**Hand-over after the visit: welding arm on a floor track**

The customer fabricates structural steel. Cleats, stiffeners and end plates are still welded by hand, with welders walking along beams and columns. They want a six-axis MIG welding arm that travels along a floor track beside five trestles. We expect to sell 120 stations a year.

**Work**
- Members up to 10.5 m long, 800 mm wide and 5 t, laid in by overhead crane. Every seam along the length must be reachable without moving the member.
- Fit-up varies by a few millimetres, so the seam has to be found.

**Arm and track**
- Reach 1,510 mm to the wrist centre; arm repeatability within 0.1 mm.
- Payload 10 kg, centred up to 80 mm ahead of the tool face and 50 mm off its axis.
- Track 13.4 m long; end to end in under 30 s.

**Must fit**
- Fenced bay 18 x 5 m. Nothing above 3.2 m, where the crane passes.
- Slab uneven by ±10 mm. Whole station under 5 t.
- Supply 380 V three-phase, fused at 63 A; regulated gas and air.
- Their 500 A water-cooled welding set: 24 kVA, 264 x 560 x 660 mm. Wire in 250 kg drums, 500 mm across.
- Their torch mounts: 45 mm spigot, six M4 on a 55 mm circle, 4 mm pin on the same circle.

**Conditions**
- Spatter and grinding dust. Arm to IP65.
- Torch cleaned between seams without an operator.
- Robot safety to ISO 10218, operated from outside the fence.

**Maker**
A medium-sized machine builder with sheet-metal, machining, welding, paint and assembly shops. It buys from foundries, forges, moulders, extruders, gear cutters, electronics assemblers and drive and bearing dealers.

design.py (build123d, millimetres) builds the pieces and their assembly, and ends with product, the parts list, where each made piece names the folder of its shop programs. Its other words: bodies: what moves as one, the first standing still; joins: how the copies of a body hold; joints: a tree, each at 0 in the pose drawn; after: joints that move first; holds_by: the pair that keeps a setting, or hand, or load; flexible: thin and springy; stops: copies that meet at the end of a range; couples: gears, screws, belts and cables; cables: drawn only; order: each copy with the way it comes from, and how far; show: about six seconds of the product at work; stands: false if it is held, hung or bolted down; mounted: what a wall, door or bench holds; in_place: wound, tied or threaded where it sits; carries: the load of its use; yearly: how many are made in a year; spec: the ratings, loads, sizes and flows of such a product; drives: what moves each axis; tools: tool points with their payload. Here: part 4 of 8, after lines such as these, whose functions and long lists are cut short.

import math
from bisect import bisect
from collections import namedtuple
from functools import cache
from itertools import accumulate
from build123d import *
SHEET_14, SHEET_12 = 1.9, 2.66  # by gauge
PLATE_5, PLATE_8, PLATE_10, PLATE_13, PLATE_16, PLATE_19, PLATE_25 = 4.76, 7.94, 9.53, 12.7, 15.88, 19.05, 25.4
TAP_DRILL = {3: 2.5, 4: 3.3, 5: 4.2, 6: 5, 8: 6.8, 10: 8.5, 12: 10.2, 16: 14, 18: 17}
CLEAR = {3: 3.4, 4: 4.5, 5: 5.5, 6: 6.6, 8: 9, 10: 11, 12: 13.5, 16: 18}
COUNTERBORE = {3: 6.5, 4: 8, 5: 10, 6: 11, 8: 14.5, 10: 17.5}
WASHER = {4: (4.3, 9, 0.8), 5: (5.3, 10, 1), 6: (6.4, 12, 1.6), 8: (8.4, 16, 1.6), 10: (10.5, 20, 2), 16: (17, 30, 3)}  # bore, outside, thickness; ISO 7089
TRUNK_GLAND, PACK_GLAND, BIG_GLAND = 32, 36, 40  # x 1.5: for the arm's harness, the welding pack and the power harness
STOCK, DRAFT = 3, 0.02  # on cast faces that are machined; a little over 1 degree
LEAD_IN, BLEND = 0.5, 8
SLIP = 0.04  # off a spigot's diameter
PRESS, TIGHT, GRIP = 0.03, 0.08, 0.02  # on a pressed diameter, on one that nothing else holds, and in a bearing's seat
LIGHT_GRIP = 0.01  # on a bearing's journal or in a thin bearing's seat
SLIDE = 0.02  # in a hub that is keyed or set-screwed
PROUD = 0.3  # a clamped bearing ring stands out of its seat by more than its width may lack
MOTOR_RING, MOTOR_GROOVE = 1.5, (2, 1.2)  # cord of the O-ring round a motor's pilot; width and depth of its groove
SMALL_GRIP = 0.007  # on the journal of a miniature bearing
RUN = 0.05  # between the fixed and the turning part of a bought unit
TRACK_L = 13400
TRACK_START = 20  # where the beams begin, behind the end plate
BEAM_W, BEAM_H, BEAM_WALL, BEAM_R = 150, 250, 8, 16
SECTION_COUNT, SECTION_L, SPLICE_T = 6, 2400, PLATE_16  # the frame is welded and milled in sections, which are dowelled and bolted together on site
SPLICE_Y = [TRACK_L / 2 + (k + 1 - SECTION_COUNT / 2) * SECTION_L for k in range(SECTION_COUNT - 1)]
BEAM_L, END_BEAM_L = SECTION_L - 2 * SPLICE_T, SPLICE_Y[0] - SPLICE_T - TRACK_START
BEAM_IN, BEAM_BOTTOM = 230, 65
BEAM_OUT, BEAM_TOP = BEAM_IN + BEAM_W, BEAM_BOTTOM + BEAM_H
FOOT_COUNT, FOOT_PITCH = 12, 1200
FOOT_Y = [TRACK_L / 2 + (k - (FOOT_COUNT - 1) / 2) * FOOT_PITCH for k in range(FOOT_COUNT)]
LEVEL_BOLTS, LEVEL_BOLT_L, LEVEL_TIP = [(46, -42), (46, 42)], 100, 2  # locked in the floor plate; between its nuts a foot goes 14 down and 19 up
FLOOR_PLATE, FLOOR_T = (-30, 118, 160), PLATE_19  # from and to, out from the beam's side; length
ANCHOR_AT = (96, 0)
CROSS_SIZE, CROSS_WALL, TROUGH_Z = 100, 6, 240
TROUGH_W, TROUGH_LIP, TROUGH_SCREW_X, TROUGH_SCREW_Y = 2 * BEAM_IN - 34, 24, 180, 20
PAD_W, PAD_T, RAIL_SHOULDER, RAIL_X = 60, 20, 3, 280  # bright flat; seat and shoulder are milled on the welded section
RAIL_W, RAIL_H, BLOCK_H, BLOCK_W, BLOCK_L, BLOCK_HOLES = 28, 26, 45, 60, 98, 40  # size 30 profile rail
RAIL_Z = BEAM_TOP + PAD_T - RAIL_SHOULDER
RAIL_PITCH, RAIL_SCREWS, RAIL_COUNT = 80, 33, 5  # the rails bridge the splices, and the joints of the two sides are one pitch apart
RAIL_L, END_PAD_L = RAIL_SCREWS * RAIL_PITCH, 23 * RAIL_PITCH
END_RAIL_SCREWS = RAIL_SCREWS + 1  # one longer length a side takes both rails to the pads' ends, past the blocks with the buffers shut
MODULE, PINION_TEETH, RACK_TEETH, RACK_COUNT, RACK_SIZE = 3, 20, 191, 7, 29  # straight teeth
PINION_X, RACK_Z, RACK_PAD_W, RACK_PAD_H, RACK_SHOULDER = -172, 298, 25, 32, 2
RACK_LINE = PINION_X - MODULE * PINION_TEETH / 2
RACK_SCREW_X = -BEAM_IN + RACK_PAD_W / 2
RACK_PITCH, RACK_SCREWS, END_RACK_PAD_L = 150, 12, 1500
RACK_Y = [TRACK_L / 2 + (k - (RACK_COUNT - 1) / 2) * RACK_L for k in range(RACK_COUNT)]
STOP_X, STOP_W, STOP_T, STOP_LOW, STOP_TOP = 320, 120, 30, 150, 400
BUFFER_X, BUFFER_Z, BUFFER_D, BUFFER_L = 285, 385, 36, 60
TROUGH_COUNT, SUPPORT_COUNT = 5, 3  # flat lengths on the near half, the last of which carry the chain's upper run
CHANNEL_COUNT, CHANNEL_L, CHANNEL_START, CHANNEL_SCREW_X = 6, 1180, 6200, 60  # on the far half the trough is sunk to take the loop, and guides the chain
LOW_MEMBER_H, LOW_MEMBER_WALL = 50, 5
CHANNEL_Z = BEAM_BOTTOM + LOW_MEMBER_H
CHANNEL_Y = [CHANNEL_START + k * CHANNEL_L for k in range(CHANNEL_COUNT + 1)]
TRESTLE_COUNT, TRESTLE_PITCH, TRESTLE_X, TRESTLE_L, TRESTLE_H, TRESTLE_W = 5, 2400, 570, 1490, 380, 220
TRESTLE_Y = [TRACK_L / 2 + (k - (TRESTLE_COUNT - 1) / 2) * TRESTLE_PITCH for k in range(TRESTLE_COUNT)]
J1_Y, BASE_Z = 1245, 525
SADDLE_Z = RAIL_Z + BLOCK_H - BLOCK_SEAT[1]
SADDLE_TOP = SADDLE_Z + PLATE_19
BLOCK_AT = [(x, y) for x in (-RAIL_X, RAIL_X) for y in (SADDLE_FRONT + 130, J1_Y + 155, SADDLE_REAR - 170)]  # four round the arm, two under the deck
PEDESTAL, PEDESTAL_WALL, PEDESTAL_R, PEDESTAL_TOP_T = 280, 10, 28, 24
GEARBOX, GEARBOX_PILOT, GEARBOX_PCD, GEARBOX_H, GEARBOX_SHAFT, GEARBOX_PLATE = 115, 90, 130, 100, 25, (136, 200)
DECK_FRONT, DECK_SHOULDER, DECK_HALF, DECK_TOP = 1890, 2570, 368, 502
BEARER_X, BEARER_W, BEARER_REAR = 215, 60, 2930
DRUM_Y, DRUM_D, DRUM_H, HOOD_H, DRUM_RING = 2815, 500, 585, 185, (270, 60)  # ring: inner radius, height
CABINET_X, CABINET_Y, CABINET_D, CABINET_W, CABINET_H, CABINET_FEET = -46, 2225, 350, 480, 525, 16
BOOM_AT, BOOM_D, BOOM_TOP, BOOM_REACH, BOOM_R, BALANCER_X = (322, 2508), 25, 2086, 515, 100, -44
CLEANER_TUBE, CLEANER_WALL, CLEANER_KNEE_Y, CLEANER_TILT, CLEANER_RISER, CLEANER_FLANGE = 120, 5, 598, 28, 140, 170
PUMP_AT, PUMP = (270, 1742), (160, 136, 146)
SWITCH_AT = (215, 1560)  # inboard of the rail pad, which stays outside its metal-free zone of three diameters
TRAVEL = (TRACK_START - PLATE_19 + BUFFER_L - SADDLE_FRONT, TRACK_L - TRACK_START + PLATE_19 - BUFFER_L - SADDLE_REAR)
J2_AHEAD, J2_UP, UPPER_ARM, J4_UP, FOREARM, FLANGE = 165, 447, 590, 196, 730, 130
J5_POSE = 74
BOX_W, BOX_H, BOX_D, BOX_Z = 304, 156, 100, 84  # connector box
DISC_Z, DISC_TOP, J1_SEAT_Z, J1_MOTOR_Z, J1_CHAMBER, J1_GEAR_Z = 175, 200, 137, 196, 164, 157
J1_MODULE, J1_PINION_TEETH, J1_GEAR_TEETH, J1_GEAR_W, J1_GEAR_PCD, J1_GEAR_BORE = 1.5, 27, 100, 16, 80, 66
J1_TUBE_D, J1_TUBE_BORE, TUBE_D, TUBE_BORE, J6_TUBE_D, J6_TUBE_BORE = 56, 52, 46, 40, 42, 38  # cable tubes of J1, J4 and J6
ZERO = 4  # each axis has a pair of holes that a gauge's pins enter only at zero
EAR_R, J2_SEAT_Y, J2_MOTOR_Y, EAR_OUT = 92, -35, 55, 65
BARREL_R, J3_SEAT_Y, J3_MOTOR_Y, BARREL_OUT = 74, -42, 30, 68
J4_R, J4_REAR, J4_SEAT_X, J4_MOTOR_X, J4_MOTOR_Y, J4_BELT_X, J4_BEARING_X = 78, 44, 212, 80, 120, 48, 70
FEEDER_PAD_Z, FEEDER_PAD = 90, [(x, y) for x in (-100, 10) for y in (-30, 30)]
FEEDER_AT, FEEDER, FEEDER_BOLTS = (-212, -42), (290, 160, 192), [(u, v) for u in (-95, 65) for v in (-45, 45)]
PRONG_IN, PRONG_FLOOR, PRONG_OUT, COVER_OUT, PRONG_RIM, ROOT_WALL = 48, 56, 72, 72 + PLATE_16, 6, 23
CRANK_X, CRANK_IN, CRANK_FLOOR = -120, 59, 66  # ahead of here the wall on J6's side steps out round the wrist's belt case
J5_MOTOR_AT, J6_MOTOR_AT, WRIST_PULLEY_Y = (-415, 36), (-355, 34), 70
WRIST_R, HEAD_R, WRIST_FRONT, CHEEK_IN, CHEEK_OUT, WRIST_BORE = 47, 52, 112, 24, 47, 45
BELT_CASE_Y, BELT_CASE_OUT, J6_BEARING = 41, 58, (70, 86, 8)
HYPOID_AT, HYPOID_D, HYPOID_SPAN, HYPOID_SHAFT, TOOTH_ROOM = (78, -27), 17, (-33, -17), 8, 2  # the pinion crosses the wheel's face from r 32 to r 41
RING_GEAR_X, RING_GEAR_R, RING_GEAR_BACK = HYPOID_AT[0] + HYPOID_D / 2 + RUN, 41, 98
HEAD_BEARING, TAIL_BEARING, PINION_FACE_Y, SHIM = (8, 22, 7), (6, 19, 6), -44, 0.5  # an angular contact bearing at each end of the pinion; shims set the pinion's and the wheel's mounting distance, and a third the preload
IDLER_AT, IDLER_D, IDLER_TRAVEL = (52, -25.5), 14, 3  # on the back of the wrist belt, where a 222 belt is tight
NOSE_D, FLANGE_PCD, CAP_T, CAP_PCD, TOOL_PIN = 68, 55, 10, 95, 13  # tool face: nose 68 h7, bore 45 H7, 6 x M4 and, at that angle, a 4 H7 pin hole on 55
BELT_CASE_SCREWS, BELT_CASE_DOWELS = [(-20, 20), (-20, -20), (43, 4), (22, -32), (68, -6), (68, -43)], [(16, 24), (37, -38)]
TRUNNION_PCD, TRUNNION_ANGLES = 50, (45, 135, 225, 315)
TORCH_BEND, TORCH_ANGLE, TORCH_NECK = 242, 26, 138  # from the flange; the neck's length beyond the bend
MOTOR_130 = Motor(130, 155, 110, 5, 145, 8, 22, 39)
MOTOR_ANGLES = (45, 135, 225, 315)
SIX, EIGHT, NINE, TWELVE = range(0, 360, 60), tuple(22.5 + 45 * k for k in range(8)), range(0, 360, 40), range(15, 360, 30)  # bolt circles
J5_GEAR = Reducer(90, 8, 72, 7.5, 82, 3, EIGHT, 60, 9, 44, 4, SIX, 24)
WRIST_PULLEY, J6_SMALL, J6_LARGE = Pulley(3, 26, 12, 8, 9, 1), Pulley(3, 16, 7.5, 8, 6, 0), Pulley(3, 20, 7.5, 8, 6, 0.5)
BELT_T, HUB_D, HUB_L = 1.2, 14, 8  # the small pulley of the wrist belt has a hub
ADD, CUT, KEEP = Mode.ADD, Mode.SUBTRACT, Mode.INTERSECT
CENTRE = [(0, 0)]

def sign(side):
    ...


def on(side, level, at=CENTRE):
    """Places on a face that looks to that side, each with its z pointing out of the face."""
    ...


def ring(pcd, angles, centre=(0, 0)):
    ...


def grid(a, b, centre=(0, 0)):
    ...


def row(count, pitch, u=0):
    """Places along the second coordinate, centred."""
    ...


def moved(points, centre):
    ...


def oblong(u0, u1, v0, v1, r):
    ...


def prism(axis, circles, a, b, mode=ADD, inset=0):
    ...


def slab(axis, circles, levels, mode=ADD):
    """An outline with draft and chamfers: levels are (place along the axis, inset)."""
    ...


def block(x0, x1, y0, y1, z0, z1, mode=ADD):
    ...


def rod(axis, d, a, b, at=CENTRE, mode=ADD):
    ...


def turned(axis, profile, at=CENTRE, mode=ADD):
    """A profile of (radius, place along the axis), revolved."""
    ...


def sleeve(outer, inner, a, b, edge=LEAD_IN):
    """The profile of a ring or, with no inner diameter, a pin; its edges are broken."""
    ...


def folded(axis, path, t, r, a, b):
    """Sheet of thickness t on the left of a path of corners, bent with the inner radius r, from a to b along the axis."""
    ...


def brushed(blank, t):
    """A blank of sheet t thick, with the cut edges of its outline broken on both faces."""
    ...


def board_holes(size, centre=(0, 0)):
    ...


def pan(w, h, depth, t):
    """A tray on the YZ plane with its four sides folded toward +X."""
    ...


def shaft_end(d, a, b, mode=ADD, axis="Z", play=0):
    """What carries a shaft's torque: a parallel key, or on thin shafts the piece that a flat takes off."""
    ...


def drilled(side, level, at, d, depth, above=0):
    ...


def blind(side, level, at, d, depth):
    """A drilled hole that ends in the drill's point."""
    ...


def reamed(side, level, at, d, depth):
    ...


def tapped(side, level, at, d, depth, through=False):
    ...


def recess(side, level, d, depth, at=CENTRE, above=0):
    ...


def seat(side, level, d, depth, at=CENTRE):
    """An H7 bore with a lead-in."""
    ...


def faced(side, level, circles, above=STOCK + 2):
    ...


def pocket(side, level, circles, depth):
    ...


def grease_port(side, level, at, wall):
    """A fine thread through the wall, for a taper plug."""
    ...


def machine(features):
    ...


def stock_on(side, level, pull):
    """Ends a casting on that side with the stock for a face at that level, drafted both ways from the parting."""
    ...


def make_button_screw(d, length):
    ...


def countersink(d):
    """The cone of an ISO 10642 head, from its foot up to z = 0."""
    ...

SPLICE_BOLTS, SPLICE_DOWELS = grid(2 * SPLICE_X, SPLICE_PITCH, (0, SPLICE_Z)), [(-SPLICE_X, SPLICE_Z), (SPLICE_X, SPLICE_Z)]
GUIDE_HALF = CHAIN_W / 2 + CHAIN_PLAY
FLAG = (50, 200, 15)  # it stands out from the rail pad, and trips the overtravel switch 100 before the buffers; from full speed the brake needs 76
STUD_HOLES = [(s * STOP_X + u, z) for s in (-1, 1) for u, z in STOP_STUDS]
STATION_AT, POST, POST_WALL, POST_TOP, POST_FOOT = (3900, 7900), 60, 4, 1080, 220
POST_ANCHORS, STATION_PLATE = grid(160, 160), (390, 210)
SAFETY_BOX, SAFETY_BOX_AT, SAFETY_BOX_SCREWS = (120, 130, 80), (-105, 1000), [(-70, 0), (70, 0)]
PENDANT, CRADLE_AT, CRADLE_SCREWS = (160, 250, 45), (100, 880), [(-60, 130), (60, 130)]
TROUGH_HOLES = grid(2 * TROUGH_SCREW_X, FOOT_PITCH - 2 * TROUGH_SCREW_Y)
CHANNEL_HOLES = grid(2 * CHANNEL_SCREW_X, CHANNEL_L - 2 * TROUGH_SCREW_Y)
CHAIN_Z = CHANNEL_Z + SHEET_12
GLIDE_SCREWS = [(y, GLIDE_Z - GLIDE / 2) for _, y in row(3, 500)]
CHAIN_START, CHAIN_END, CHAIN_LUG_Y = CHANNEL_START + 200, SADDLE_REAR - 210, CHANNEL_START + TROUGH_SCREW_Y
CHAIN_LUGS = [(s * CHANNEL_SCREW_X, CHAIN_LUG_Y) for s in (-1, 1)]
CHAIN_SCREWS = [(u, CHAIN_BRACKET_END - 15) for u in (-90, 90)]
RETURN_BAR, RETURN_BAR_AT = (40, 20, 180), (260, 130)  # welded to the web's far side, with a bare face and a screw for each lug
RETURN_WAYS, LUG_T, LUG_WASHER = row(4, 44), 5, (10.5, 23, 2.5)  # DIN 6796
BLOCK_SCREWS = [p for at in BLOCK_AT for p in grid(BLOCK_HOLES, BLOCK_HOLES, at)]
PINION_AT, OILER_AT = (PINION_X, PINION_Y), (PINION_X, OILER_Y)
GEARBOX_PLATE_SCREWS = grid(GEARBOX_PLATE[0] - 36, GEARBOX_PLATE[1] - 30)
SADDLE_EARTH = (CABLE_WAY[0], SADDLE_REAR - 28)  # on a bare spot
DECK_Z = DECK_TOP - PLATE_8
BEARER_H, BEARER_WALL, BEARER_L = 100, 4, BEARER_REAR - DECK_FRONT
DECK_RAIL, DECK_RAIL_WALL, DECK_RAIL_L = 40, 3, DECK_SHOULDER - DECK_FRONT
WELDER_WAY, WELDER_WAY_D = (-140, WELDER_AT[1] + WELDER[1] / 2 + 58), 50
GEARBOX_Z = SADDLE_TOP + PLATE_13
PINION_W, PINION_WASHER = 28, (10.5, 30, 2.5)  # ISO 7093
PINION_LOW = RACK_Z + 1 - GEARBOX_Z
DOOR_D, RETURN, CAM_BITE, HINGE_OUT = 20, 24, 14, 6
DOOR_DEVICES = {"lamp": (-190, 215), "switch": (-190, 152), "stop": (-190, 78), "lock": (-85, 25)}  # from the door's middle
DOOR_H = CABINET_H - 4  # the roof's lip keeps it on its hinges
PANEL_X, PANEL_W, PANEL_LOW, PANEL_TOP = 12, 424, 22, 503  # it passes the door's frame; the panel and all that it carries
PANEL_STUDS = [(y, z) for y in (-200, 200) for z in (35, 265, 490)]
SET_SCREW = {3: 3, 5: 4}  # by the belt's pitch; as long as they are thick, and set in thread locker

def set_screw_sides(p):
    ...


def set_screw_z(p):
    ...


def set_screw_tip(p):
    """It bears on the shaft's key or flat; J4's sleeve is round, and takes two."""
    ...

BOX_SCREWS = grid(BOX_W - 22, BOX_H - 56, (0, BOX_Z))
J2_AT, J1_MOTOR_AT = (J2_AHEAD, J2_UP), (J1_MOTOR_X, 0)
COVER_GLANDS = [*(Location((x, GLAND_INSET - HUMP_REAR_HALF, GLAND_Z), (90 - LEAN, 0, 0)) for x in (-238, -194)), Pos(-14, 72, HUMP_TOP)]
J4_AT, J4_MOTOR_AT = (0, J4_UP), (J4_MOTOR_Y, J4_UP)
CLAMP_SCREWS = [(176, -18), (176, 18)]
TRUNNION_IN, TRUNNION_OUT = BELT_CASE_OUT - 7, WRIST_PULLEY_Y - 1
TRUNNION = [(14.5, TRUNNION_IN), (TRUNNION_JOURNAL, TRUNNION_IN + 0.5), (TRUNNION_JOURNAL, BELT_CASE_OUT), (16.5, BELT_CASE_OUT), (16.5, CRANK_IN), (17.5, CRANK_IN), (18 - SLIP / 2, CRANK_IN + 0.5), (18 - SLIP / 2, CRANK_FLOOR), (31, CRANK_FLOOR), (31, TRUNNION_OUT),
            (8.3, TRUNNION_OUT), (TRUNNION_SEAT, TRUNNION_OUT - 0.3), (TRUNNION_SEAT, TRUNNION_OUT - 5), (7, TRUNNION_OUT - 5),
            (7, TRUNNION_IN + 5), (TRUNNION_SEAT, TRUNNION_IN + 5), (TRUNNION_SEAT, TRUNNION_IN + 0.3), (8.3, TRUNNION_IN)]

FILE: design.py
TRUNNION_FEATURES = [drilled("+Z", TRUNNION_OUT, ring(TRUNNION_PCD, TRUNNION_ANGLES), CLEAR[4], TRUNNION_OUT - CRANK_FLOOR)]
J6_BELT_Y = BELT_CASE_Y + 0.7
COUNTERSHAFT_D = WRIST_PULLEY.bore


def countershaft_end(tip, collar, s):
    """From a tip, past the pulley's seat and the bearing's journal, to the collar."""
    r, journal = COUNTERSHAFT_D / 2, (COUNTERSHAFT_D + SMALL_GRIP) / 2
    return [(0, tip), (r - LEAD_IN, tip), (r, tip + s * LEAD_IN), (r, collar - s * 5.6), (journal, collar - s * 5), (journal, collar), (r + 1, collar), (r + 1, collar + s), (r + 2.5, collar + s * 2.5)]


COUNTERSHAFT = countershaft_end(J6_BELT_Y - HUB_L, TRUNNION_IN + 5, 1) + countershaft_end(WRIST_PULLEY_Y + WRIST_PULLEY.width, TRUNNION_OUT - 5, -1)[::-1]

COUNTERSHAFT_FLATS = [(J6_BELT_Y - HUB_L, J6_BELT_Y + J6_SMALL.width), (WRIST_PULLEY_Y, WRIST_PULLEY_Y + WRIST_PULLEY.width)]


@cache
def make_trunnion():
    with BuildPart() as part:
        turned("Z", TRUNNION)
        machine(TRUNNION_FEATURES)
    return part.part


@cache
def make_countershaft():
    with BuildPart() as part:
        turned("Z", COUNTERSHAFT)
        for a, b in COUNTERSHAFT_FLATS:
            shaft_end(COUNTERSHAFT_D, a, b)
    return part.part


# ---------------------------------------------------------------- wrist: X along J6, parted at Y = 0
BELT_CASE = [(0, 0, 36), (*BELT_CASE_SCREWS[5], 6.5), (*HYPOID_AT, 15), (*BELT_CASE_SCREWS[4], 6.5)]
CHEEK = [(0, 0, 38), (70, 0, 22)]
J6_SEAT_X, GEAR_ROOM_X, GREASE_X = WRIST_FRONT - J6_BEARING[2], HYPOID_AT[0] + HYPOID_D / 2 - TOOTH_ROOM, 94
GREASE_Z = WRIST_R + 3  # on a boss, so that the plug's tip stays inside the wall
WRIST_PORTS = [grease_port(s, sign(s) * GREASE_Z, [(GREASE_X, 0)], 10) for s in ("+Z", "-Z")]
WRIST_FACE = WRIST_FRONT - PROUD  # the nose cap bears on the outer ring alone; liquid gasket fills the gap
PINION_CAP_R, PINION_CAP_SCREWS, CAP_ANGLES = 19.5, ring(30, (90, 210, 330)), range(30, 390, 60)
HEAD_BEARING_Y, TAIL_BEARING_Y, J6_TUBE_X = PINION_FACE_Y + SHIM, TRUNNION_IN - 1, GEAR_ROOM_X - 22
KEY_WAY = [(0, J6_BELT_Y - HUB_L / 2)]  # the key reaches the small pulley's set screw through here; then it is plugged
WRIST_FEATURES = [
    faced("-Y", -CHEEK_OUT, [(0, 0, 42), (70, 0, 26)], above=STOCK + 1),
    seat("-Y", -CHEEK_OUT, J5_GEAR.output, CHEEK_OUT - PRONG_FLOOR + J5_GEAR.face + 2),
    tapped("-Y", J5_GEAR.face + 2 - PRONG_FLOOR, ring(J5_GEAR.out_pcd, J5_GEAR.out_angles), J5_GEAR.out_screw, 11),
    faced("-Y", PINION_FACE_Y, [(*HYPOID_AT, PINION_CAP_R + 0.5)], above=CHEEK_OUT + STOCK + PINION_FACE_Y),
    seat("-Y", PINION_FACE_Y, HEAD_BEARING[1] - LIGHT_GRIP, HEAD_BEARING[2] + 2 * SHIM, [HYPOID_AT]),
    recess("-Y", HEAD_BEARING_Y + HEAD_BEARING[2], HYPOID_D + 2 * TOOTH_ROOM, HYPOID_SPAN[1] + 1 - HEAD_BEARING_Y - HEAD_BEARING[2], [HYPOID_AT]),
    tapped("-Y", PINION_FACE_Y, moved(PINION_CAP_SCREWS, HYPOID_AT), 3, 7),
    faced("+Y", BELT_CASE_Y, [(u, v, r + 0.5) for u, v, r in BELT_CASE], above=WRIST_R - BELT_CASE_Y + 1),
    seat("+Y", BELT_CASE_Y, 14, 4, [HYPOID_AT]),
    drilled("+Y", BELT_CASE_Y - 4, [HYPOID_AT], HYPOID_SHAFT + 1, BELT_CASE_Y - 4 - HYPOID_SPAN[1]),
    recess("+Y", BELT_CASE_Y, HUB_D + 0.5, HUB_L),  # the small pulley waits here, in its belt, for the countershaft
    tapped("+Y", BELT_CASE_Y, BELT_CASE_SCREWS, 4, 11),
    reamed("+Y", BELT_CASE_Y, BELT_CASE_DOWELS, 3, BELT_CASE_Y - CHEEK_IN),
    faced("+X", WRIST_FACE, [(0, 0, HEAD_R + 3)]),
    seat("+X", WRIST_FACE, J6_BEARING[1] - LIGHT_GRIP, J6_BEARING[2] - PROUD),
    recess("+X", J6_SEAT_X, 2 * RING_GEAR_R + 1, J6_SEAT_X - GEAR_ROOM_X),
    seat("+X", GEAR_ROOM_X, J6_TUBE_D, GEAR_ROOM_X - J6_TUBE_X),
    recess("+X", J6_TUBE_X, J6_TUBE_BORE, 8),
    tapped("+X", WRIST_FACE, ring(CAP_PCD, CAP_ANGLES), 3, 8),
]
WRIST_HOLES = [
    *WRIST_PORTS,
    tapped("+Z", 36, KEY_WAY, 4, 6),
    drilled("+Z", 36, KEY_WAY, TAP_DRILL[4], 30),
    blind("+Z", 37.5, [(0, -35)], ZERO, 6),
]


@cache
def wrist_casting():
    with BuildPart() as cast:
        turned("X", [(0, 55), (36, 56), (WRIST_R, 70), (WRIST_R, 98), (HEAD_R, 101), (HEAD_R, WRIST_FRONT + 6), (0, WRIST_FRONT + 6)])
        stock_on("+X", WRIST_FACE, "Y")
        slab("Y", oblong(GREASE_X - 8, GREASE_X + 8, -GREASE_Z, GREASE_Z, 2), [(-8, 0.3), (0, 0), (8, 0.3)])  # bosses of the grease ports
        slab("Y", CHEEK, [(-CHEEK_OUT - STOCK, 1), (0, 0)])
        slab("Y", [(*HYPOID_AT, PINION_CAP_R)], [(PINION_FACE_Y - STOCK, 0.5), (0, -0.5)])
        slab("Y", BELT_CASE, [(-16, 0.5), (0, -0.8), (BELT_CASE_Y + STOCK, 0)])
    return cast.part


@cache
def wrist_core():
    with BuildPart() as core:
        prism("Z", oblong(-70, 58, -CHEEK_IN, CHEEK_IN, 8), -70, 65)
        turned("X", [(0, 40), (17, 40), (17, GEAR_ROOM_X + STOCK), (36, GEAR_ROOM_X + STOCK), (38, GEAR_ROOM_X + STOCK + 2), (38, 150), (0, 151)])
    return core.part


@cache
def make_wrist_body():
    with BuildPart() as wrist:
        add(wrist_casting())
        add(wrist_core(), mode=CUT)
        machine(WRIST_FEATURES + WRIST_HOLES)
    return wrist.part


def idler_slot(width):
    """Across the belt."""
    way = Vector(-HYPOID_AT[1], HYPOID_AT[0]).normalized() * IDLER_TRAVEL
    return [(IDLER_AT[0] + s * way.X, IDLER_AT[1] + s * way.Y, width / 2) for s in (-1, 1)]


IDLER_SEAT = BELT_CASE_OUT - 3
BELT_CASE_FEATURES = [
    pocket("-Y", BELT_CASE_Y, [(0, 0, 13), idler_slot(IDLER_D + 2)[0], (*HYPOID_AT, 11.5)], TAIL_BEARING_Y - BELT_CASE_Y),
    seat("-Y", TAIL_BEARING_Y, TAIL_BEARING[1] - LIGHT_GRIP, TAIL_BEARING[2] + SHIM, [HYPOID_AT]),
    reamed("-Y", BELT_CASE_Y, BELT_CASE_DOWELS, 3, BELT_CASE_OUT - BELT_CASE_Y),
    seat("+Y", BELT_CASE_OUT, 42 - GRIP, BELT_CASE_OUT - TRUNNION_IN),
    recess("+Y", TRUNNION_IN, 37, 1.5),
    pocket("+Y", BELT_CASE_OUT, idler_slot(10.5), BELT_CASE_OUT - IDLER_SEAT),
    pocket("+Y", IDLER_SEAT, idler_slot(CLEAR[5]), IDLER_SEAT - TAIL_BEARING_Y),
    drilled("+Y", BELT_CASE_OUT, BELT_CASE_SCREWS, CLEAR[4], BELT_CASE_OUT - BELT_CASE_Y),
    recess("+Y", BELT_CASE_OUT, COUNTERBORE[4], 6, BELT_CASE_SCREWS),
]


@cache
def make_belt_case():
    with BuildPart() as case:
        prism("Y", BELT_CASE, BELT_CASE_Y, BELT_CASE_OUT)
        machine(BELT_CASE_FEATURES)
    return case.part


@cache
def make_idler_stud():
    with BuildPart() as stud:
        turned("Z", [(2.5, 0), (5, 0), (5, 0.4), (4, 0.4), (4, 7.6), (5, 7.6), (5, 8.5), (2.5, 8.5)])
    return stud.part


@cache
def make_idler_roller():
    with BuildPart() as roller:
        turned("Z", sleeve(IDLER_D, 8 + 2 * RUN, 0.4 + RUN, 7.6 - RUN, 0.2))
    return roller.part


PINION_CAP_FEATURES = [drilled("+Z", SHEET_12, PINION_CAP_SCREWS, CLEAR[3], SHEET_12)]


@cache
def make_pinion_cap():
    """Through the shim it bears on the outer ring of the pinion's head bearing"""
    with BuildPart() as cap:
        rod("Z", 2 * PINION_CAP_R, 0, SHEET_12)
        machine(PINION_CAP_FEATURES)
        turned("Z", [(0, SHEET_12 - 0.62 * 3), *((r, SHEET_12 + z) for r, z in countersink(3))], PINION_CAP_SCREWS, CUT)
    return cap.part


# The flange, its gear, the tube inside them and the nose cap lie along Z, at their places along J6.
J6_JOURNAL, J6_SHOULDER = (J6_BEARING[0] + LIGHT_GRIP) / 2, J6_BEARING[0] / 2 + 2.3
FLANGE_END = RING_GEAR_BACK + 2 * PROUD  # short of the wheel with the thinnest shim, so that its screws clamp the inner ring
TOOL_FLANGE = [(J6_JOURNAL - LEAD_IN, FLANGE_END), (J6_JOURNAL, FLANGE_END + LEAD_IN), (J6_JOURNAL, WRIST_FRONT), (J6_SHOULDER, WRIST_FRONT), (J6_SHOULDER, WRIST_FRONT + 2), (NOSE_D / 2, WRIST_FRONT + 2),
               (NOSE_D / 2, FLANGE - 1), (NOSE_D / 2 - 0.5, FLANGE), (WRIST_BORE / 2 + 0.5, FLANGE), (WRIST_BORE / 2, FLANGE - 0.5), (WRIST_BORE / 2, FLANGE_END + 1), (WRIST_BORE / 2 + 1, FLANGE_END)]
TOOL_HOLES, TOOL_PIN_AT = ring(FLANGE_PCD, SIX), ring(FLANGE_PCD, [TOOL_PIN])
RING_GEAR_SCREWS, RING_GEAR_SEAT = ring(56, CAP_ANGLES), 120.5
TOOL_FLANGE_FEATURES = [
    tapped("+Z", FLANGE, TOOL_HOLES, 4, 10),
    reamed("+Z", FLANGE, TOOL_PIN_AT, 4, FLANGE - FLANGE_END),
    drilled("+Z", FLANGE, RING_GEAR_SCREWS, CLEAR[4], FLANGE - FLANGE_END),
    recess("+Z", FLANGE, COUNTERBORE[4], FLANGE - RING_GEAR_SEAT, RING_GEAR_SCREWS),
]
FLANGE_ZERO, CAP_ZERO = [blind("+X", NOSE_D / 2, [(0, FLANGE - 4)], ZERO, 2.5)], [blind("+X", HEAD_R, [(0, WRIST_FRONT + CAP_T / 2)], ZERO, 6)]
NOSE_CAP = [(HEAD_R, WRIST_FRONT), (HEAD_R, WRIST_FRONT + CAP_T - 1), (HEAD_R - 1, WRIST_FRONT + CAP_T), (39.5, WRIST_FRONT + CAP_T), (39, WRIST_FRONT + CAP_T - 0.5), (39, WRIST_FRONT + CAP_T - 5), (36, WRIST_FRONT + CAP_T - 5),
            (36, WRIST_FRONT + 3), (40.5, WRIST_FRONT + 3), (40.5, WRIST_FRONT)]
NOSE_CAP_FEATURES = [drilled("+Z", WRIST_FRONT + CAP_T, ring(CAP_PCD, CAP_ANGLES), CLEAR[3], CAP_T)]
WHEEL_SEAL = (50, J6_TUBE_D, 87, 91)  # outside, bore, from and to
J6_TUBE = [((J6_TUBE_D + TIGHT) / 2 - LEAD_IN, J6_TUBE_X), ((J6_TUBE_D + TIGHT) / 2, J6_TUBE_X + 1), ((J6_TUBE_D + TIGHT) / 2, GEAR_ROOM_X), (J6_TUBE_D / 2, GEAR_ROOM_X + 1), (J6_TUBE_D / 2, WHEEL_SEAL[3] + 1),
           (J6_TUBE_D / 2 - 0.7, WHEEL_SEAL[3] + 3), (J6_TUBE_BORE / 2 + LEAD_IN, WHEEL_SEAL[3] + 3), (J6_TUBE_BORE / 2, WHEEL_SEAL[3] + 2), (J6_TUBE_BORE / 2, J6_TUBE_X)]


@cache
def make_tool_flange():
    with BuildPart() as part:
        turned("Z", TOOL_FLANGE)
        machine(TOOL_FLANGE_FEATURES + FLANGE_ZERO)
    return part.part


@cache
def make_nose_cap():
    with BuildPart() as part:
        turned("Z", NOSE_CAP)
        machine(NOSE_CAP_FEATURES + CAP_ZERO)
    return part.part


@cache
def make_j6_tube():
    """With the seal in the wheel it shuts the gear room off from the torch cable's way"""
    with BuildPart() as part:
        turned("Z", J6_TUBE)
    return part.part


@cache
def make_ring_gear():
    """The hypoid wheel, which clamps the bearing's inner ring through its shim. It and its pinion are drawn by their pitch faces; the wrist leaves room for their teeth"""
    with BuildPart() as gear:
        seal, _, _, floor = WHEEL_SEAL
        turned("Z", [(seal / 2, RING_GEAR_X), (RING_GEAR_R, RING_GEAR_X), (RING_GEAR_R, floor), (38.5, floor), (38.5, J6_SEAT_X - 2), (J6_SHOULDER, J6_SEAT_X - SHIM), (J6_JOURNAL + SLIDE / 2, J6_SEAT_X - SHIM),
                     (J6_JOURNAL + SLIDE / 2, RING_GEAR_BACK), (WRIST_BORE / 2, RING_GEAR_BACK), (WRIST_BORE / 2, floor), (seal / 2, floor)])
        rod("Z", 4, RING_GEAR_BACK - 9, RING_GEAR_BACK, RING_GEAR_SCREWS, CUT)
    return gear.part


@cache
def make_hypoid_pinion():
    with BuildPart() as pinion:
        (a, b), r, shoulder, end = HYPOID_SPAN, HYPOID_SHAFT / 2, HEAD_BEARING_Y + HEAD_BEARING[2], TAIL_BEARING_Y + TAIL_BEARING[2]
        head, tail = (HEAD_BEARING[0] + SMALL_GRIP) / 2, (TAIL_BEARING[0] + SMALL_GRIP) / 2
        turned("Z", [(0, HEAD_BEARING_Y), (head - 0.3, HEAD_BEARING_Y), (head, HEAD_BEARING_Y + 0.3), (head, shoulder), (5.5, shoulder), (5.5, a), (HYPOID_D / 2, a), (HYPOID_D / 2, b), (r, b),
                     (r, TAIL_BEARING_Y), (tail, TAIL_BEARING_Y), (tail, end - 0.3), (tail - 0.3, end), (0, end)])
        shaft_end(HYPOID_SHAFT, J6_BELT_Y, TAIL_BEARING_Y)
    return pinion.part


# ---------------------------------------------------------------- connector box, feeder, torch and sensor
BOX_SOCKETS, BOX_EARTH = [(-95, BOX_Z + 30), (-95, BOX_Z - 30)], (-22, BOX_Z + 50)
SIGNAL_SOCKET = 32  # a smaller shell than the power socket's, so that neither plug enters the other
BOX_PACK = (-30, BOX_Z - 14)  # where the welding lines pass into the arm
BATTERY_BOARD, BATTERY_BOARD_AT, BATTERY_PLUG, BOARD_T, BOARD_POST = (100, 70), (55, BOX_Z), (-24, -27), 1.6, 10
CELL_HOLDER_HOLES = ((8, 2), (8, 26))


@cache
def make_connector_box():
    with BuildPart() as box:
        pan(BOX_W, BOX_H, BOX_D, SHEET_14)
        for d, at in ((CLEAR[5], BOX_SCREWS), (BIG_GLAND + 0.4, [BOX_SOCKETS[0], BOX_PACK]), (SIGNAL_SOCKET + 0.4, BOX_SOCKETS[1:]), (4.2, board_holes(BATTERY_BOARD, BATTERY_BOARD_AT)), (5, [BOX_EARTH])):
            rod("X", d, -1, 5, moved(at, (0, -BOX_Z)), CUT)
    return box.part


@cache
def make_board(size, holder_holes=()):
    with BuildPart() as board:
        block(-size[0] / 2, size[0] / 2, -size[1] / 2, size[1] / 2, 0, BOARD_T)
        rod("Z", 3.2, 0, BOARD_T, board_holes(size), CUT)
        if holder_holes:
            rod("Z", 3.45, 0, BOARD_T, holder_holes, CUT)
    return board.part


FEEDER_Z = FEEDER_PAD_Z + PLATE_8
FEEDER_FEET = 15
RETRACTOR_AT, RETRACTOR_SCREWS = (-46, 137), row(2, 64)  # on the feeder's back


@cache
def feeder_bracket_blank():
    with BuildPart() as plate:
        prism("Z", [(-318, -93, 12), (-135, -93, 12), (10, -33, 12), (10, 33, 12), (-318, 33, 12)], 0, PLATE_8)
        rod("Z", CLEAR[8], 0, PLATE_8, FEEDER_PAD, CUT)
        rod("Z", CLEAR[6], 0, PLATE_8, moved(FEEDER_BOLTS, FEEDER_AT), CUT)
    return plate.part


def make_feeder_bracket():
    return brushed(feeder_bracket_blank(), PLATE_8)


def feeder_side():
    (l, _, h), z = FEEDER, FEEDER_FEET
    return [(8 - l / 2, z + 8, 8), (l / 2 - 8, z + 8, 8), (l / 2 - 8, z + h - 26, 8), (l / 2 - 26, z + h - 8, 8), (26 - l / 2, z + h - 8, 8), (8 - l / 2, z + h - 26, 8)]


@cache
def make_feeder():
    with BuildPart() as feeder:
        l, w, h = FEEDER
        slab("Y", feeder_side(), [(-w / 2, 7), (8 - w / 2, 0), (18, 0)])
        rod("Z", 26, 0, FEEDER_FEET + 1, FEEDER_BOLTS[::2])
        block(-110, 80, -58, 58, 9, FEEDER_FEET)
        rod("Z", 26, 0, 10, FEEDER_BOLTS)  # insulating feet
        rod("Z", 6, 0, 13, FEEDER_BOLTS, CUT)
        for z in (50, 100, 150):  # ribs of the motor's side
            block(-115, 115, -w / 2 - 3, 0, z, z + 14)
        for x in (-70, 60):  # hinges of the lid
            block(x - 22, x + 22, -6, 17, FEEDER_FEET + h - 2, FEEDER_FEET + h + 7)
        rod("X", 22, -l / 2 - 16, l / 2 + 14, [(-22, 52)])  # wire inlet behind, supply socket in front
        rod("X", 12, 0, l / 2 + 10, [(4, 40), (4, 60)])  # couplings for gas and coolant
        rod("X", 5, -l / 2, 11 - l / 2, moved(RETRACTOR_SCREWS, RETRACTOR_AT), CUT)
    return feeder.part


@cache
def make_feeder_lid():
    with BuildPart() as lid:
        l, w, h = FEEDER
        slab("Y", feeder_side(), [(18, 0), (w / 2 - 10, 0), (w / 2, 7)])
        block(-40, -16, w / 2 - 3, w, 46, 86, CUT)  # catch
        block(-36, -20, w / 2 - 3, w / 2 + 1, 58, 82)
        rod("X", 40, 0, l / 2 + 22, [(-FEEDER_AT[1], J4_UP - FEEDER_Z)])  # torch socket
    return lid.part


@cache
def make_cable_clamp():
    """The sensor's sleeve slides through its flared eye."""
    with BuildPart() as clamp:
        prism("Z", oblong(-14, 14, -25, 25, 5), 0, 4)
        prism("X", [(0, 8, 7), (0, 32, 16)], -12, 12)
        turned("X", [(0, -12), (12, -12), (9, -8), (8.5, 0), (9, 8), (12, 12), (0, 12)], [(0, 32)], CUT)
        rod("Z", CLEAR[5], 0, 4, moved(CLAMP_SCREWS, (-CLAMP_SCREWS[0][0], 0)), CUT)
    return clamp.part


@cache
def make_retractor():
    """Its cord draws the spare loop of the sensor's sleeve back along the feeder"""
    with BuildPart() as reel:
        prism("Z", oblong(-8, 8, -38, 38, 4), 0, 4)
        turned("Z", sleeve(50, 0, 0, 20, 3))
        rod("X", 8, 0, 30, [(0, 12)])
        rod("Z", CLEAR[5], 0, 4, RETRACTOR_SCREWS, CUT)
    return reel.part


# The torch stands on the tool face, along Z; +Y is the sensor's side.
SENSOR_PAD, SENSOR_PAD_SCREWS, SENSOR_BRACKET_T = 38, [(0, 20), (0, 32)], PLATE_5
SENSOR_PATH = [(SENSOR_PAD, 12), (SENSOR_PAD, 54), (86, 76), (60, 168)]
SENSOR_SCREWS = [(-15, 8), (15, 8)]


@cache
def make_torch_mount():
    with BuildPart() as mount:
        r = (WRIST_BORE - SLIP) / 2
        turned("Z", [(0, -3), (r - LEAD_IN, -3), (r, -2.5), (r, 0), (36, 0), (36, 12), (33.5, 12), (33.5, 20), (36, 20), (36, 52), (33, 58), (0, 58)])
        block(-12, 12, 0, SENSOR_PAD, 12, 50)
        rod("Z", CLEAR[4], -3, 60, TOOL_HOLES, CUT)
        rod("Z", COUNTERBORE[4], 8, 60, TOOL_HOLES, CUT)
        rod("Z", 4 + SLIDE, 0, 5, TOOL_PIN_AT, CUT)
        rod("Y", 5, SENSOR_PAD - 10, SENSOR_PAD, SENSOR_PAD_SCREWS, CUT)
    return mount.part


@cache
def make_torch_body():
    with BuildPart() as part:
        turned("Z", [(0, 58), (22, 58), (22, 100), (19, 108), (16, 150), (0, 150)])
    return part.part


@cache
def make_torch_nut():
    with BuildPart() as part:
        turned("Z", [(0, 150), (19, 150), (19, 172), (15, 176), (13, 176), (13, 196), (0, 196)])
    return part.part


TORCH_KNEE = Location((0, 0, TORCH_BEND), (TORCH_ANGLE, 0, 0))


@cache
def make_torch_neck():
    with BuildPart() as neck:
        with BuildLine() as way:
            FilletPolyline((0, 0, 196), TORCH_KNEE.position, (TORCH_KNEE * Pos(0, 0, TORCH_NECK - 72)).position, radius=120)
        with BuildSketch(Plane.XY.offset(196)):
            Circle(9)
        sweep(path=way.line)
    return neck.part


@cache
def make_nozzle():
    with BuildPart() as nozzle:
        turned("Z", [(0, 0), (11.5, 0), (11.5, 50), (9, 70), (7.5, 70), (7.5, 58), (3.5, 58), (3, 72), (0, 72)])
    return nozzle.part


def sensor_place():
    """The middle of the bracket's last leg, on its outer face."""
    a, b = (Vector(0, *p) for p in SENSOR_PATH[2:])
    along = (b - a).normalized()
    out = Vector(0, along.Z, -along.Y)
    return Plane((a + b) / 2 + out * SENSOR_BRACKET_T, x_dir=(-1, 0, 0), z_dir=out).location


@cache
def make_sensor_bracket():
    with BuildPart() as bracket:
        folded("X", SENSOR_PATH[::-1], SENSOR_BRACKET_T, 7, -25, 25)
        rod("Y", CLEAR[5], SENSOR_PAD - 1, SENSOR_PAD + 6, SENSOR_PAD_SCREWS, CUT)
        with Locations(*[sensor_place() * Pos(*p) for p in SENSOR_SCREWS]):
            Cylinder(CLEAR[4] / 2, 12, mode=CUT)
    return bracket.part


@cache
def make_sensor():
    with BuildPart() as sensor:
        slab("Z", oblong(-48, 48, -42, 46, 6), [(0, 0), (33, 0), (36, 3)])
        rod("Y", 10, -56, -40, [(-20, 18), (20, 18)])  # plugs
        block(-34, 34, 44, 47, 8, 28, CUT)  # window
        rod("Z", 7, 34.5, 36, grid(78, 70, (0, 2)), CUT)  # the lid's screws
        add([p * make_button_screw(3, 4) for p in on("+Z", 34.5, grid(78, 70, (0, 2)))])
        block(-40, 40, 45, 62, 1, 3)  # spatter shield
        block(-7, 7, -108, -40, 0, 3)  # tongue and collar that hold the sleeve's end, so that the plugs take no pull
        rod("Y", 22, -108, -96, [(0, 12)])
        rod("Y", 14, -108, -96, [(0, 12)], CUT)
        rod("Z", 4, 0, 9, SENSOR_SCREWS, CUT)
    return sensor.part


@cache
def make_standoff():
    with BuildPart() as standoff:
        rod("Z", 4.2, 0, BOARD_POST)
        rod("Z", 3, 0, BOARD_POST, mode=CUT)
    return standoff.part


# ---------------------------------------------------------------- where everything stands
def at(frame, side, level, points=CENTRE):
    return [frame * p for p in on(side, level, points)]


def both_sides(x, ys, z):
    """Copies along the right beam, then the same turned round along the left one."""
    return [Location((s * x, y, z), (0, 0, 90 - 90 * s)) for s in (1, -1) for y in ys]


def along_sections(span=None):
    """The middles of the four long sections or, with a span, of pieces so long that end at the first and the last splice."""
    return [SPLICE_Y[0] - span / 2, SPLICE_Y[-1] + span / 2] if span else [y + SECTION_L / 2 for y in SPLICE_Y[:-1]]


def behind(places, wall):
    """The same places on the other face of a wall, looking the other way."""
    return [p * Location((0, 0, -wall), (180, 0, 0)) for p in places]


def motor_screws(motor, m):
    return at(motor, "-Z", -m.frame / 10 - 1, ring(m.pcd, MOTOR_ANGLES))


def case_screws(frame, g):
    return at(frame, "+Z", g.thick, ring(g.pcd, g.angles))


def set_screws(pulley, p):
    return [place for side in set_screw_sides(p) for place in at(pulley, side, set_screw_tip(p) + SET_SCREW[p.pitch], [(0, set_screw_z(p))])]


def raised(places, by):
    return [p * Pos(0, 0, by) for p in places]


def grease_plugs(frame, ports):
    return [place for f in ports for place in at(frame, f.side, f.level, f.at)]


def motor_ring(motor):
    return [motor * Pos(0, 0, MOTOR_GROOVE[1] / 2)]


FRAME_EARTH = (-TROUGH_SCREW_X, FOOT_Y[TROUGH_COUNT] + TROUGH_SCREW_Y)
END_BEAM_Y = along_sections(END_BEAM_L + 2 * SPLICE_T)
SPLICES = [Pos(0, y, 0) for y in SPLICE_Y]
RAILS = [Pos(s * RAIL_X, TRACK_L / 2 + s * (y - RAIL_PITCH / 2), RAIL_Z) for s in (1, -1) for _, y in row(RAIL_COUNT, RAIL_L)[:-1]]
END_RAILS = [Pos(s * RAIL_X, TRACK_L / 2 + s * (RAIL_COUNT - 1) * RAIL_L / 2, RAIL_Z) for s in (1, -1)]
ENDS = [Pos(0, TRACK_START, 0), Location((0, TRACK_L - TRACK_START, 0), (0, 0, 180))]
FEET = both_sides(BEAM_OUT, FOOT_Y, BEAM_BOTTOM)
STATION = Pos(*STATION_AT)
ON_POST = at(STATION, "+X", POST / 2 + PLATE_8, [SAFETY_BOX_AT, CRADLE_AT])
TROUGHS = [Pos(0, y + FOOT_PITCH / 2, TROUGH_Z) for y in FOOT_Y[:TROUGH_COUNT]]
SUPPORTS = both_sides(0, [p.position.Y for p in TROUGHS[-SUPPORT_COUNT:]], TROUGH_Z + SHEET_12)
CHANNELS = [Pos(0, y + CHANNEL_L / 2, CHANNEL_Z) for y in CHANNEL_Y[:-1]]
TRESTLES = [Pos(TRESTLE_X, y, 0) for y in TRESTLE_Y]
RETURN_BARS = [p * Pos(RETURN_BAR_AT[0], (PLATE_19 + RETURN_BAR[1]) / 2, RETURN_BAR_AT[1]) for p in TRESTLES]
MIDDLE = TRESTLE_COUNT // 2
RETURN_ENDS = [*((k, 0) for k in range(1, TRESTLE_COUNT)), *((k, 1) for k in range(TRESTLE_COUNT - 1)), (MIDDLE, 2), (MIDDLE, 3)]  # trestle and way: from the one before, to the next, from the chain, to the clamp
RETURN_LUGS = {(k, n): at(RETURN_BARS[k], "+Y", RETURN_BAR[1] / 2, RETURN_WAYS)[n] for k, n in RETURN_ENDS}
KNEE = Pos(0, CLEANER_KNEE_Y, BASE_Z - PLATE_25 - 2 - CLEANER_TUBE / 2)
CLEANER = KNEE * Rot(CLEANER_TILT, 0, 0) * Pos(0, 0, CLEANER_RISER + PLATE_13)
GEARBOX_SEAT = Pos(*PINION_AT, GEARBOX_Z)
TRACK_MOTOR = at(GEARBOX_SEAT, "-Z", GEARBOX_H)[0]
PUMP_SEAT = Pos(*PUMP_AT, SADDLE_TOP)
CABINET = Pos(CABINET_X, CABINET_Y, DECK_TOP + CABINET_FEET)
DOOR = CABINET * Pos(CABINET_D + DOOR_D, 0, DOOR_H / 2)
HINGES = [CABINET * Pos(CABINET_D, CABINET_W / 2 + HINGE_OUT, z) for z in (100, CABINET_H - 100)]
WIRED = {name: DOOR_H / 2 + DOOR_DEVICES[name][1] for name in ("lamp", "stop")}  # heights of the door's leads
DOOR_HOLDERS = {name: CABINET * Plane((CABINET_D + DOOR_D - SHEET_14, 70, z), (0, 1, 0), (-1, 0, 0)).location for name, z in WIRED.items()}
WALL_HOLDERS = {name: CABINET * Plane((CABINET_D - 80, CABINET_W / 2 - SHEET_14, z - 60), (-1, 0, 0), (0, -1, 0)).location for name, z in WIRED.items()}
LOCK = at(DOOR, "+X", 0, [DOOR_DEVICES["lock"]])[0]
TO_BOOM = Vector(*BOOM_AT) - Vector(HINGES[0].position.X, HINGES[0].position.Y)
DOOR_SWING = round(math.degrees(math.atan2(TO_BOOM.Y, TO_BOOM.X) + math.acos((DOOR_D + BOOM_D / 2) / TO_BOOM.length)), 1)  # until it meets the boom
WORK_CLAMP = TRESTLES[MIDDLE] * Pos(30, TRESTLE_W / 2, TRESTLE_H)

BASE = Location((0, J1_Y, BASE_Z), (0, 0, -90))
SHOULDER = BASE * Pos(J2_AHEAD, 0, J2_UP)
UPPER = SHOULDER * Rot(0, -90, 0)
ELBOW = SHOULDER * Pos(0, 0, UPPER_ARM)
FORE = ELBOW * Pos(FOREARM, 0, J4_UP)
WRIST = FORE * Rot(0, J5_POSE, 0)
SHAFT = at(WRIST, "+Y", 0)[0] * Rot(0, 0, -90)  # the countershaft, with its flats toward the key's way
HYPOID, IDLER = at(WRIST, "+Y", 0, [HYPOID_AT, IDLER_AT])
J5_AXIS, J6_AXIS, TOOL = at(FORE, "+Y", 0)[0], at(WRIST, "+X", 0)[0], at(WRIST, "+X", FLANGE)[0]
J1_SEAT, J2_SEAT, J3_SEAT = at(BASE, "-Z", J1_SEAT_Z)[0], at(SHOULDER, "-Y", J2_SEAT_Y)[0], at(ELBOW, "-Y", J3_SEAT_Y)[0]
J4_SEAT, J5_SEAT = at(ELBOW, "+X", J4_SEAT_X, [J4_AT])[0], at(FORE, "-Y", -PRONG_FLOOR)[0]
J1_MOTOR = at(BASE, "-Z", J1_MOTOR_Z, [J1_MOTOR_AT])[0]
J2_MOTOR = at(SHOULDER, "-Y", J2_MOTOR_Y)[0] * Rot(0, 0, 180)
J3_MOTOR = at(ELBOW, "-Y", J3_MOTOR_Y)[0]
J4_MOTOR = at(ELBOW, "-X", J4_MOTOR_X, [J4_MOTOR_AT])[0] * Rot(0, 0, 90)
J5_MOTOR = at(FORE, "-Y", -PRONG_FLOOR, [J5_MOTOR_AT])[0] * Rot(0, 0, 180)
J6_MOTOR = at(FORE, "+Y", PRONG_FLOOR, [J6_MOTOR_AT])[0]
J1_PINION = J1_MOTOR * Location((0, 0, MOTOR_130.shaft_l - J1_GEAR_W - 1), (0, 0, 180))
TURRET_GLANDS = [BASE * p for p in COVER_GLANDS]

FEEDER_SEAT = ELBOW * Pos(*FEEDER_AT, FEEDER_Z)
RETRACTOR = at(FEEDER_SEAT, "-X", -FEEDER[0] / 2, [RETRACTOR_AT])[0] * Rot(0, 0, 180)

PLACES = {
    "Beam": both_sides(BEAM_IN + BEAM_W / 2, along_sections(), BEAM_BOTTOM + BEAM_H / 2),
    "End beam": both_sides(BEAM_IN + BEAM_W / 2, END_BEAM_Y, BEAM_BOTTOM + BEAM_H / 2),
    "Cross member": [Pos(0, y, TROUGH_Z - CROSS_SIZE / 2) for y in FOOT_Y[:TROUGH_COUNT + 1]],
    "Low member": [Pos(0, y, CHANNEL_Z - LOW_MEMBER_H / 2) for y in CHANNEL_Y],
    "Splice plate": [p * Rot(0, 0, turn) for p in SPLICES for turn in (180, 0)],
    "Splice dowel": [p for s in SPLICES for p in at(s, "+Y", -15, SPLICE_DOWELS)],
    "Splice bolt": [p for s in SPLICES for p in at(s, "-Y", -SPLICE_T, SPLICE_BOLTS)],
    "Splice nut": [p for s in SPLICES for p in at(s, "+Y", SPLICE_T, SPLICE_BOLTS)],
    "Rail pad": both_sides(RAIL_X, along_sections(), BEAM_TOP + PAD_T / 2),
    "End rail pad": both_sides(RAIL_X, along_sections(END_PAD_L), BEAM_TOP + PAD_T / 2),
    "Rack pad": [Pos(RACK_SCREW_X, y, RACK_Z + RACK_SHOULDER - RACK_PAD_H / 2) for y in along_sections()],
    "End rack pad": [Pos(RACK_SCREW_X, y, RACK_Z + RACK_SHOULDER - RACK_PAD_H / 2) for y in along_sections(END_RACK_PAD_L)],
    "Flag": [Pos(RAIL_X - (PAD_W + FLAG[0]) / 2, SWITCH_AT[1] + t, BEAM_TOP + FLAG[2] / 2) for t in TRAVEL],
    "End plate": ENDS,
    "Foot plate": both_sides(BEAM_OUT, FOOT_Y, BEAM_BOTTOM),
    "Gusset": both_sides(BEAM_OUT, FOOT_Y, BEAM_BOTTOM),
    "Floor plate": both_sides(BEAM_OUT, FOOT_Y, 0),
    "Level jam nut": [p for foot in FEET for p in at(foot, "+Z", FLOOR_T - BEAM_BOTTOM, LEVEL_BOLTS)],
    "Level nut": [p for foot in FEET for p in at(foot, "-Z", -PLATE_16, LEVEL_BOLTS)],
    "Level washer": [p for foot in FEET for p in at(foot, "+Z", 0, LEVEL_BOLTS)],
    "Level top nut": [p for foot in FEET for p in at(foot, "+Z", WASHER[16][2], LEVEL_BOLTS)],
    "Level bolt": [p for foot in FEET for p in at(foot, "+Z", LEVEL_TIP + LEVEL_BOLT_L - BEAM_BOTTOM, LEVEL_BOLTS)],
    "Anchor": [p * Pos(*ANCHOR_AT, FLOOR_T - BEAM_BOTTOM) for p in FEET] + at(STATION, "+Z", FLOOR_T, POST_ANCHORS),
    "Trough": TROUGHS,
    "Channel": CHANNELS,
    "Chain support": SUPPORTS,
    "Glide bar": SUPPORTS,
    "Glide bar screw": [p for s in SUPPORTS for p in at(s, "+X", GUIDE_HALF + SHEET_12, GLIDE_SCREWS)],
    "Trough screw": [*(p for t in TROUGHS[:-SUPPORT_COUNT] for p in at(t, "+Z", SHEET_12, TROUGH_HOLES)), *(p for s in SUPPORTS for p in at(s, "+Z", SHEET_12, TROUGH_HOLES[2:])),
                     *(p for c in CHANNELS for p in at(c, "+Z", SHEET_12, CHANNEL_HOLES) if abs(p.position.Y - CHAIN_LUG_Y) > 1)],
    "Frame earth washer": on("+Z", TROUGH_Z, [FRAME_EARTH]),
    "Frame earth screw": raised(on("+Z", TROUGH_Z, [FRAME_EARTH]), WASHER[6][2]),
    "Energy chain": [Pos()],
    "Chain bracket": [Pos()],
    "Chain lug screw": on("+Z", CHAIN_Z + 4, CHAIN_LUGS),
    "Rack": [Pos(RACK_LINE, y, RACK_Z) for y in RACK_Y],
    "Rack screw": on("+Z", RACK_Z + RACK_SIZE - 9, moved(row(RACK_COUNT * RACK_SCREWS, RACK_PITCH), (RACK_SCREW_X, TRACK_L / 2))),
    "Rail": RAILS,
    "End rail": END_RAILS,
    "Rail screw": [p for rails, screws in ((RAILS, RAIL_SCREWS), (END_RAILS, END_RAIL_SCREWS)) for rail in rails for p in at(rail, "+Z", RAIL_H - 12, row(screws, RAIL_PITCH))],
    "Guide block": [Pos(*p, RAIL_Z) for p in BLOCK_AT],
    "Stop plate": [end * Location((s * STOP_X, -PLATE_19 - STOP_T / 2, 0), (0, 0, 90 - 90 * s)) for end in ENDS for s in (-1, 1)],
    "Stop stud": [p for end in ENDS for p in at(end, "-Y", -100, STUD_HOLES)],
    "Stop nut": [p for end in ENDS for p in at(end, "-Y", -PLATE_19 - STOP_T, STUD_HOLES)],
    "Buffer": [p for end in ENDS for p in at(end, "+Y", -PLATE_19, [(-BUFFER_X, BUFFER_Z), (BUFFER_X, BUFFER_Z)])],
    "Station foot": [STATION],
    "Station post": [STATION],
    "Station plate": [STATION * Pos(POST / 2, 0, 0)],
    "Post plug": at(STATION, "+Z", POST_TOP),
    "Safety box": ON_POST[:1],
    "Pendant cradle": ON_POST[1:],
    "Station screw": at(ON_POST[0], "+Z", 3, SAFETY_BOX_SCREWS) + at(ON_POST[1], "+Z", 3, CRADLE_SCREWS),
    "Pendant": ON_POST[1:],
    "Saddle": [Pos(0, 0, SADDLE_Z)],
    "Pedestal": [Pos(0, J1_Y, SADDLE_TOP)],
    "Cleaner arm": [KNEE],
    "Cleaner riser": [KNEE * Rot(90 + CLEANER_TILT, 0, 0) * Rot(0, 180, 0)],
    "Cleaner flange": [CLEANER * Pos(0, 0, -PLATE_13)],
    "Pedestal top": [BASE * Pos(0, 0, -PEDESTAL_TOP_T)],
    "Bearer": [Pos(s * BEARER_X, DECK_FRONT, SADDLE_TOP + BEARER_H / 2) for s in (-1, 1)],
    "Deck": [Pos(0, 0, DECK_Z)],
    "Deck rail": [Location((s * (DECK_HALF - DECK_RAIL / 2), DECK_FRONT, DECK_Z - DECK_RAIL / 2)) for s in (-1, 1)],
    "Drum ring": [Location((0, DRUM_Y, DECK_TOP), (0, 0, 90))],
    "Oiler axle": [Pos(*OILER_AT, SADDLE_Z)],
    "Oiler wheel": [Pos(*OILER_AT, RACK_Z + 3)],
    "Block screw": on("+Z", SADDLE_TOP, BLOCK_SCREWS),
    "Chain end screw": on("+Z", SADDLE_TOP, CHAIN_SCREWS),
    "Toothed washer": on("+Z", SADDLE_TOP, [SADDLE_EARTH]) + at(CABINET, "+X", PANEL_X + PLATE_5, PANEL_STUDS),
    "Saddle earth screw": on("+Z", SADDLE_TOP + WASHER[8][2], [SADDLE_EARTH]),
    "Deck grommet": on("+Z", DECK_TOP, [WELDER_WAY]),
    "Gearbox": [GEARBOX_SEAT],
    "Gearbox output": [GEARBOX_SEAT],
    "Gearbox input": [TRACK_MOTOR],
    "Gearbox plate": [GEARBOX_SEAT * Pos(0, 0, -PLATE_13)],
    "Gearbox screw": at(GEARBOX_SEAT, "-Z", -PLATE_13, ring(GEARBOX_PCD, MOTOR_ANGLES)),
    "Pinion": [GEARBOX_SEAT * Pos(0, 0, PINION_LOW)],
    "Pinion washer": at(GEARBOX_SEAT, "-Z", PINION_LOW),
    "Pinion screw": at(GEARBOX_SEAT, "-Z", PINION_LOW - PINION_WASHER[2]),
    "Gearbox plate washer": at(GEARBOX_SEAT, "+Z", 0, GEARBOX_PLATE_SCREWS),
    "Gearbox plate screw": raised(at(GEARBOX_SEAT, "+Z", 0, GEARBOX_PLATE_SCREWS), WASHER[10][2]),
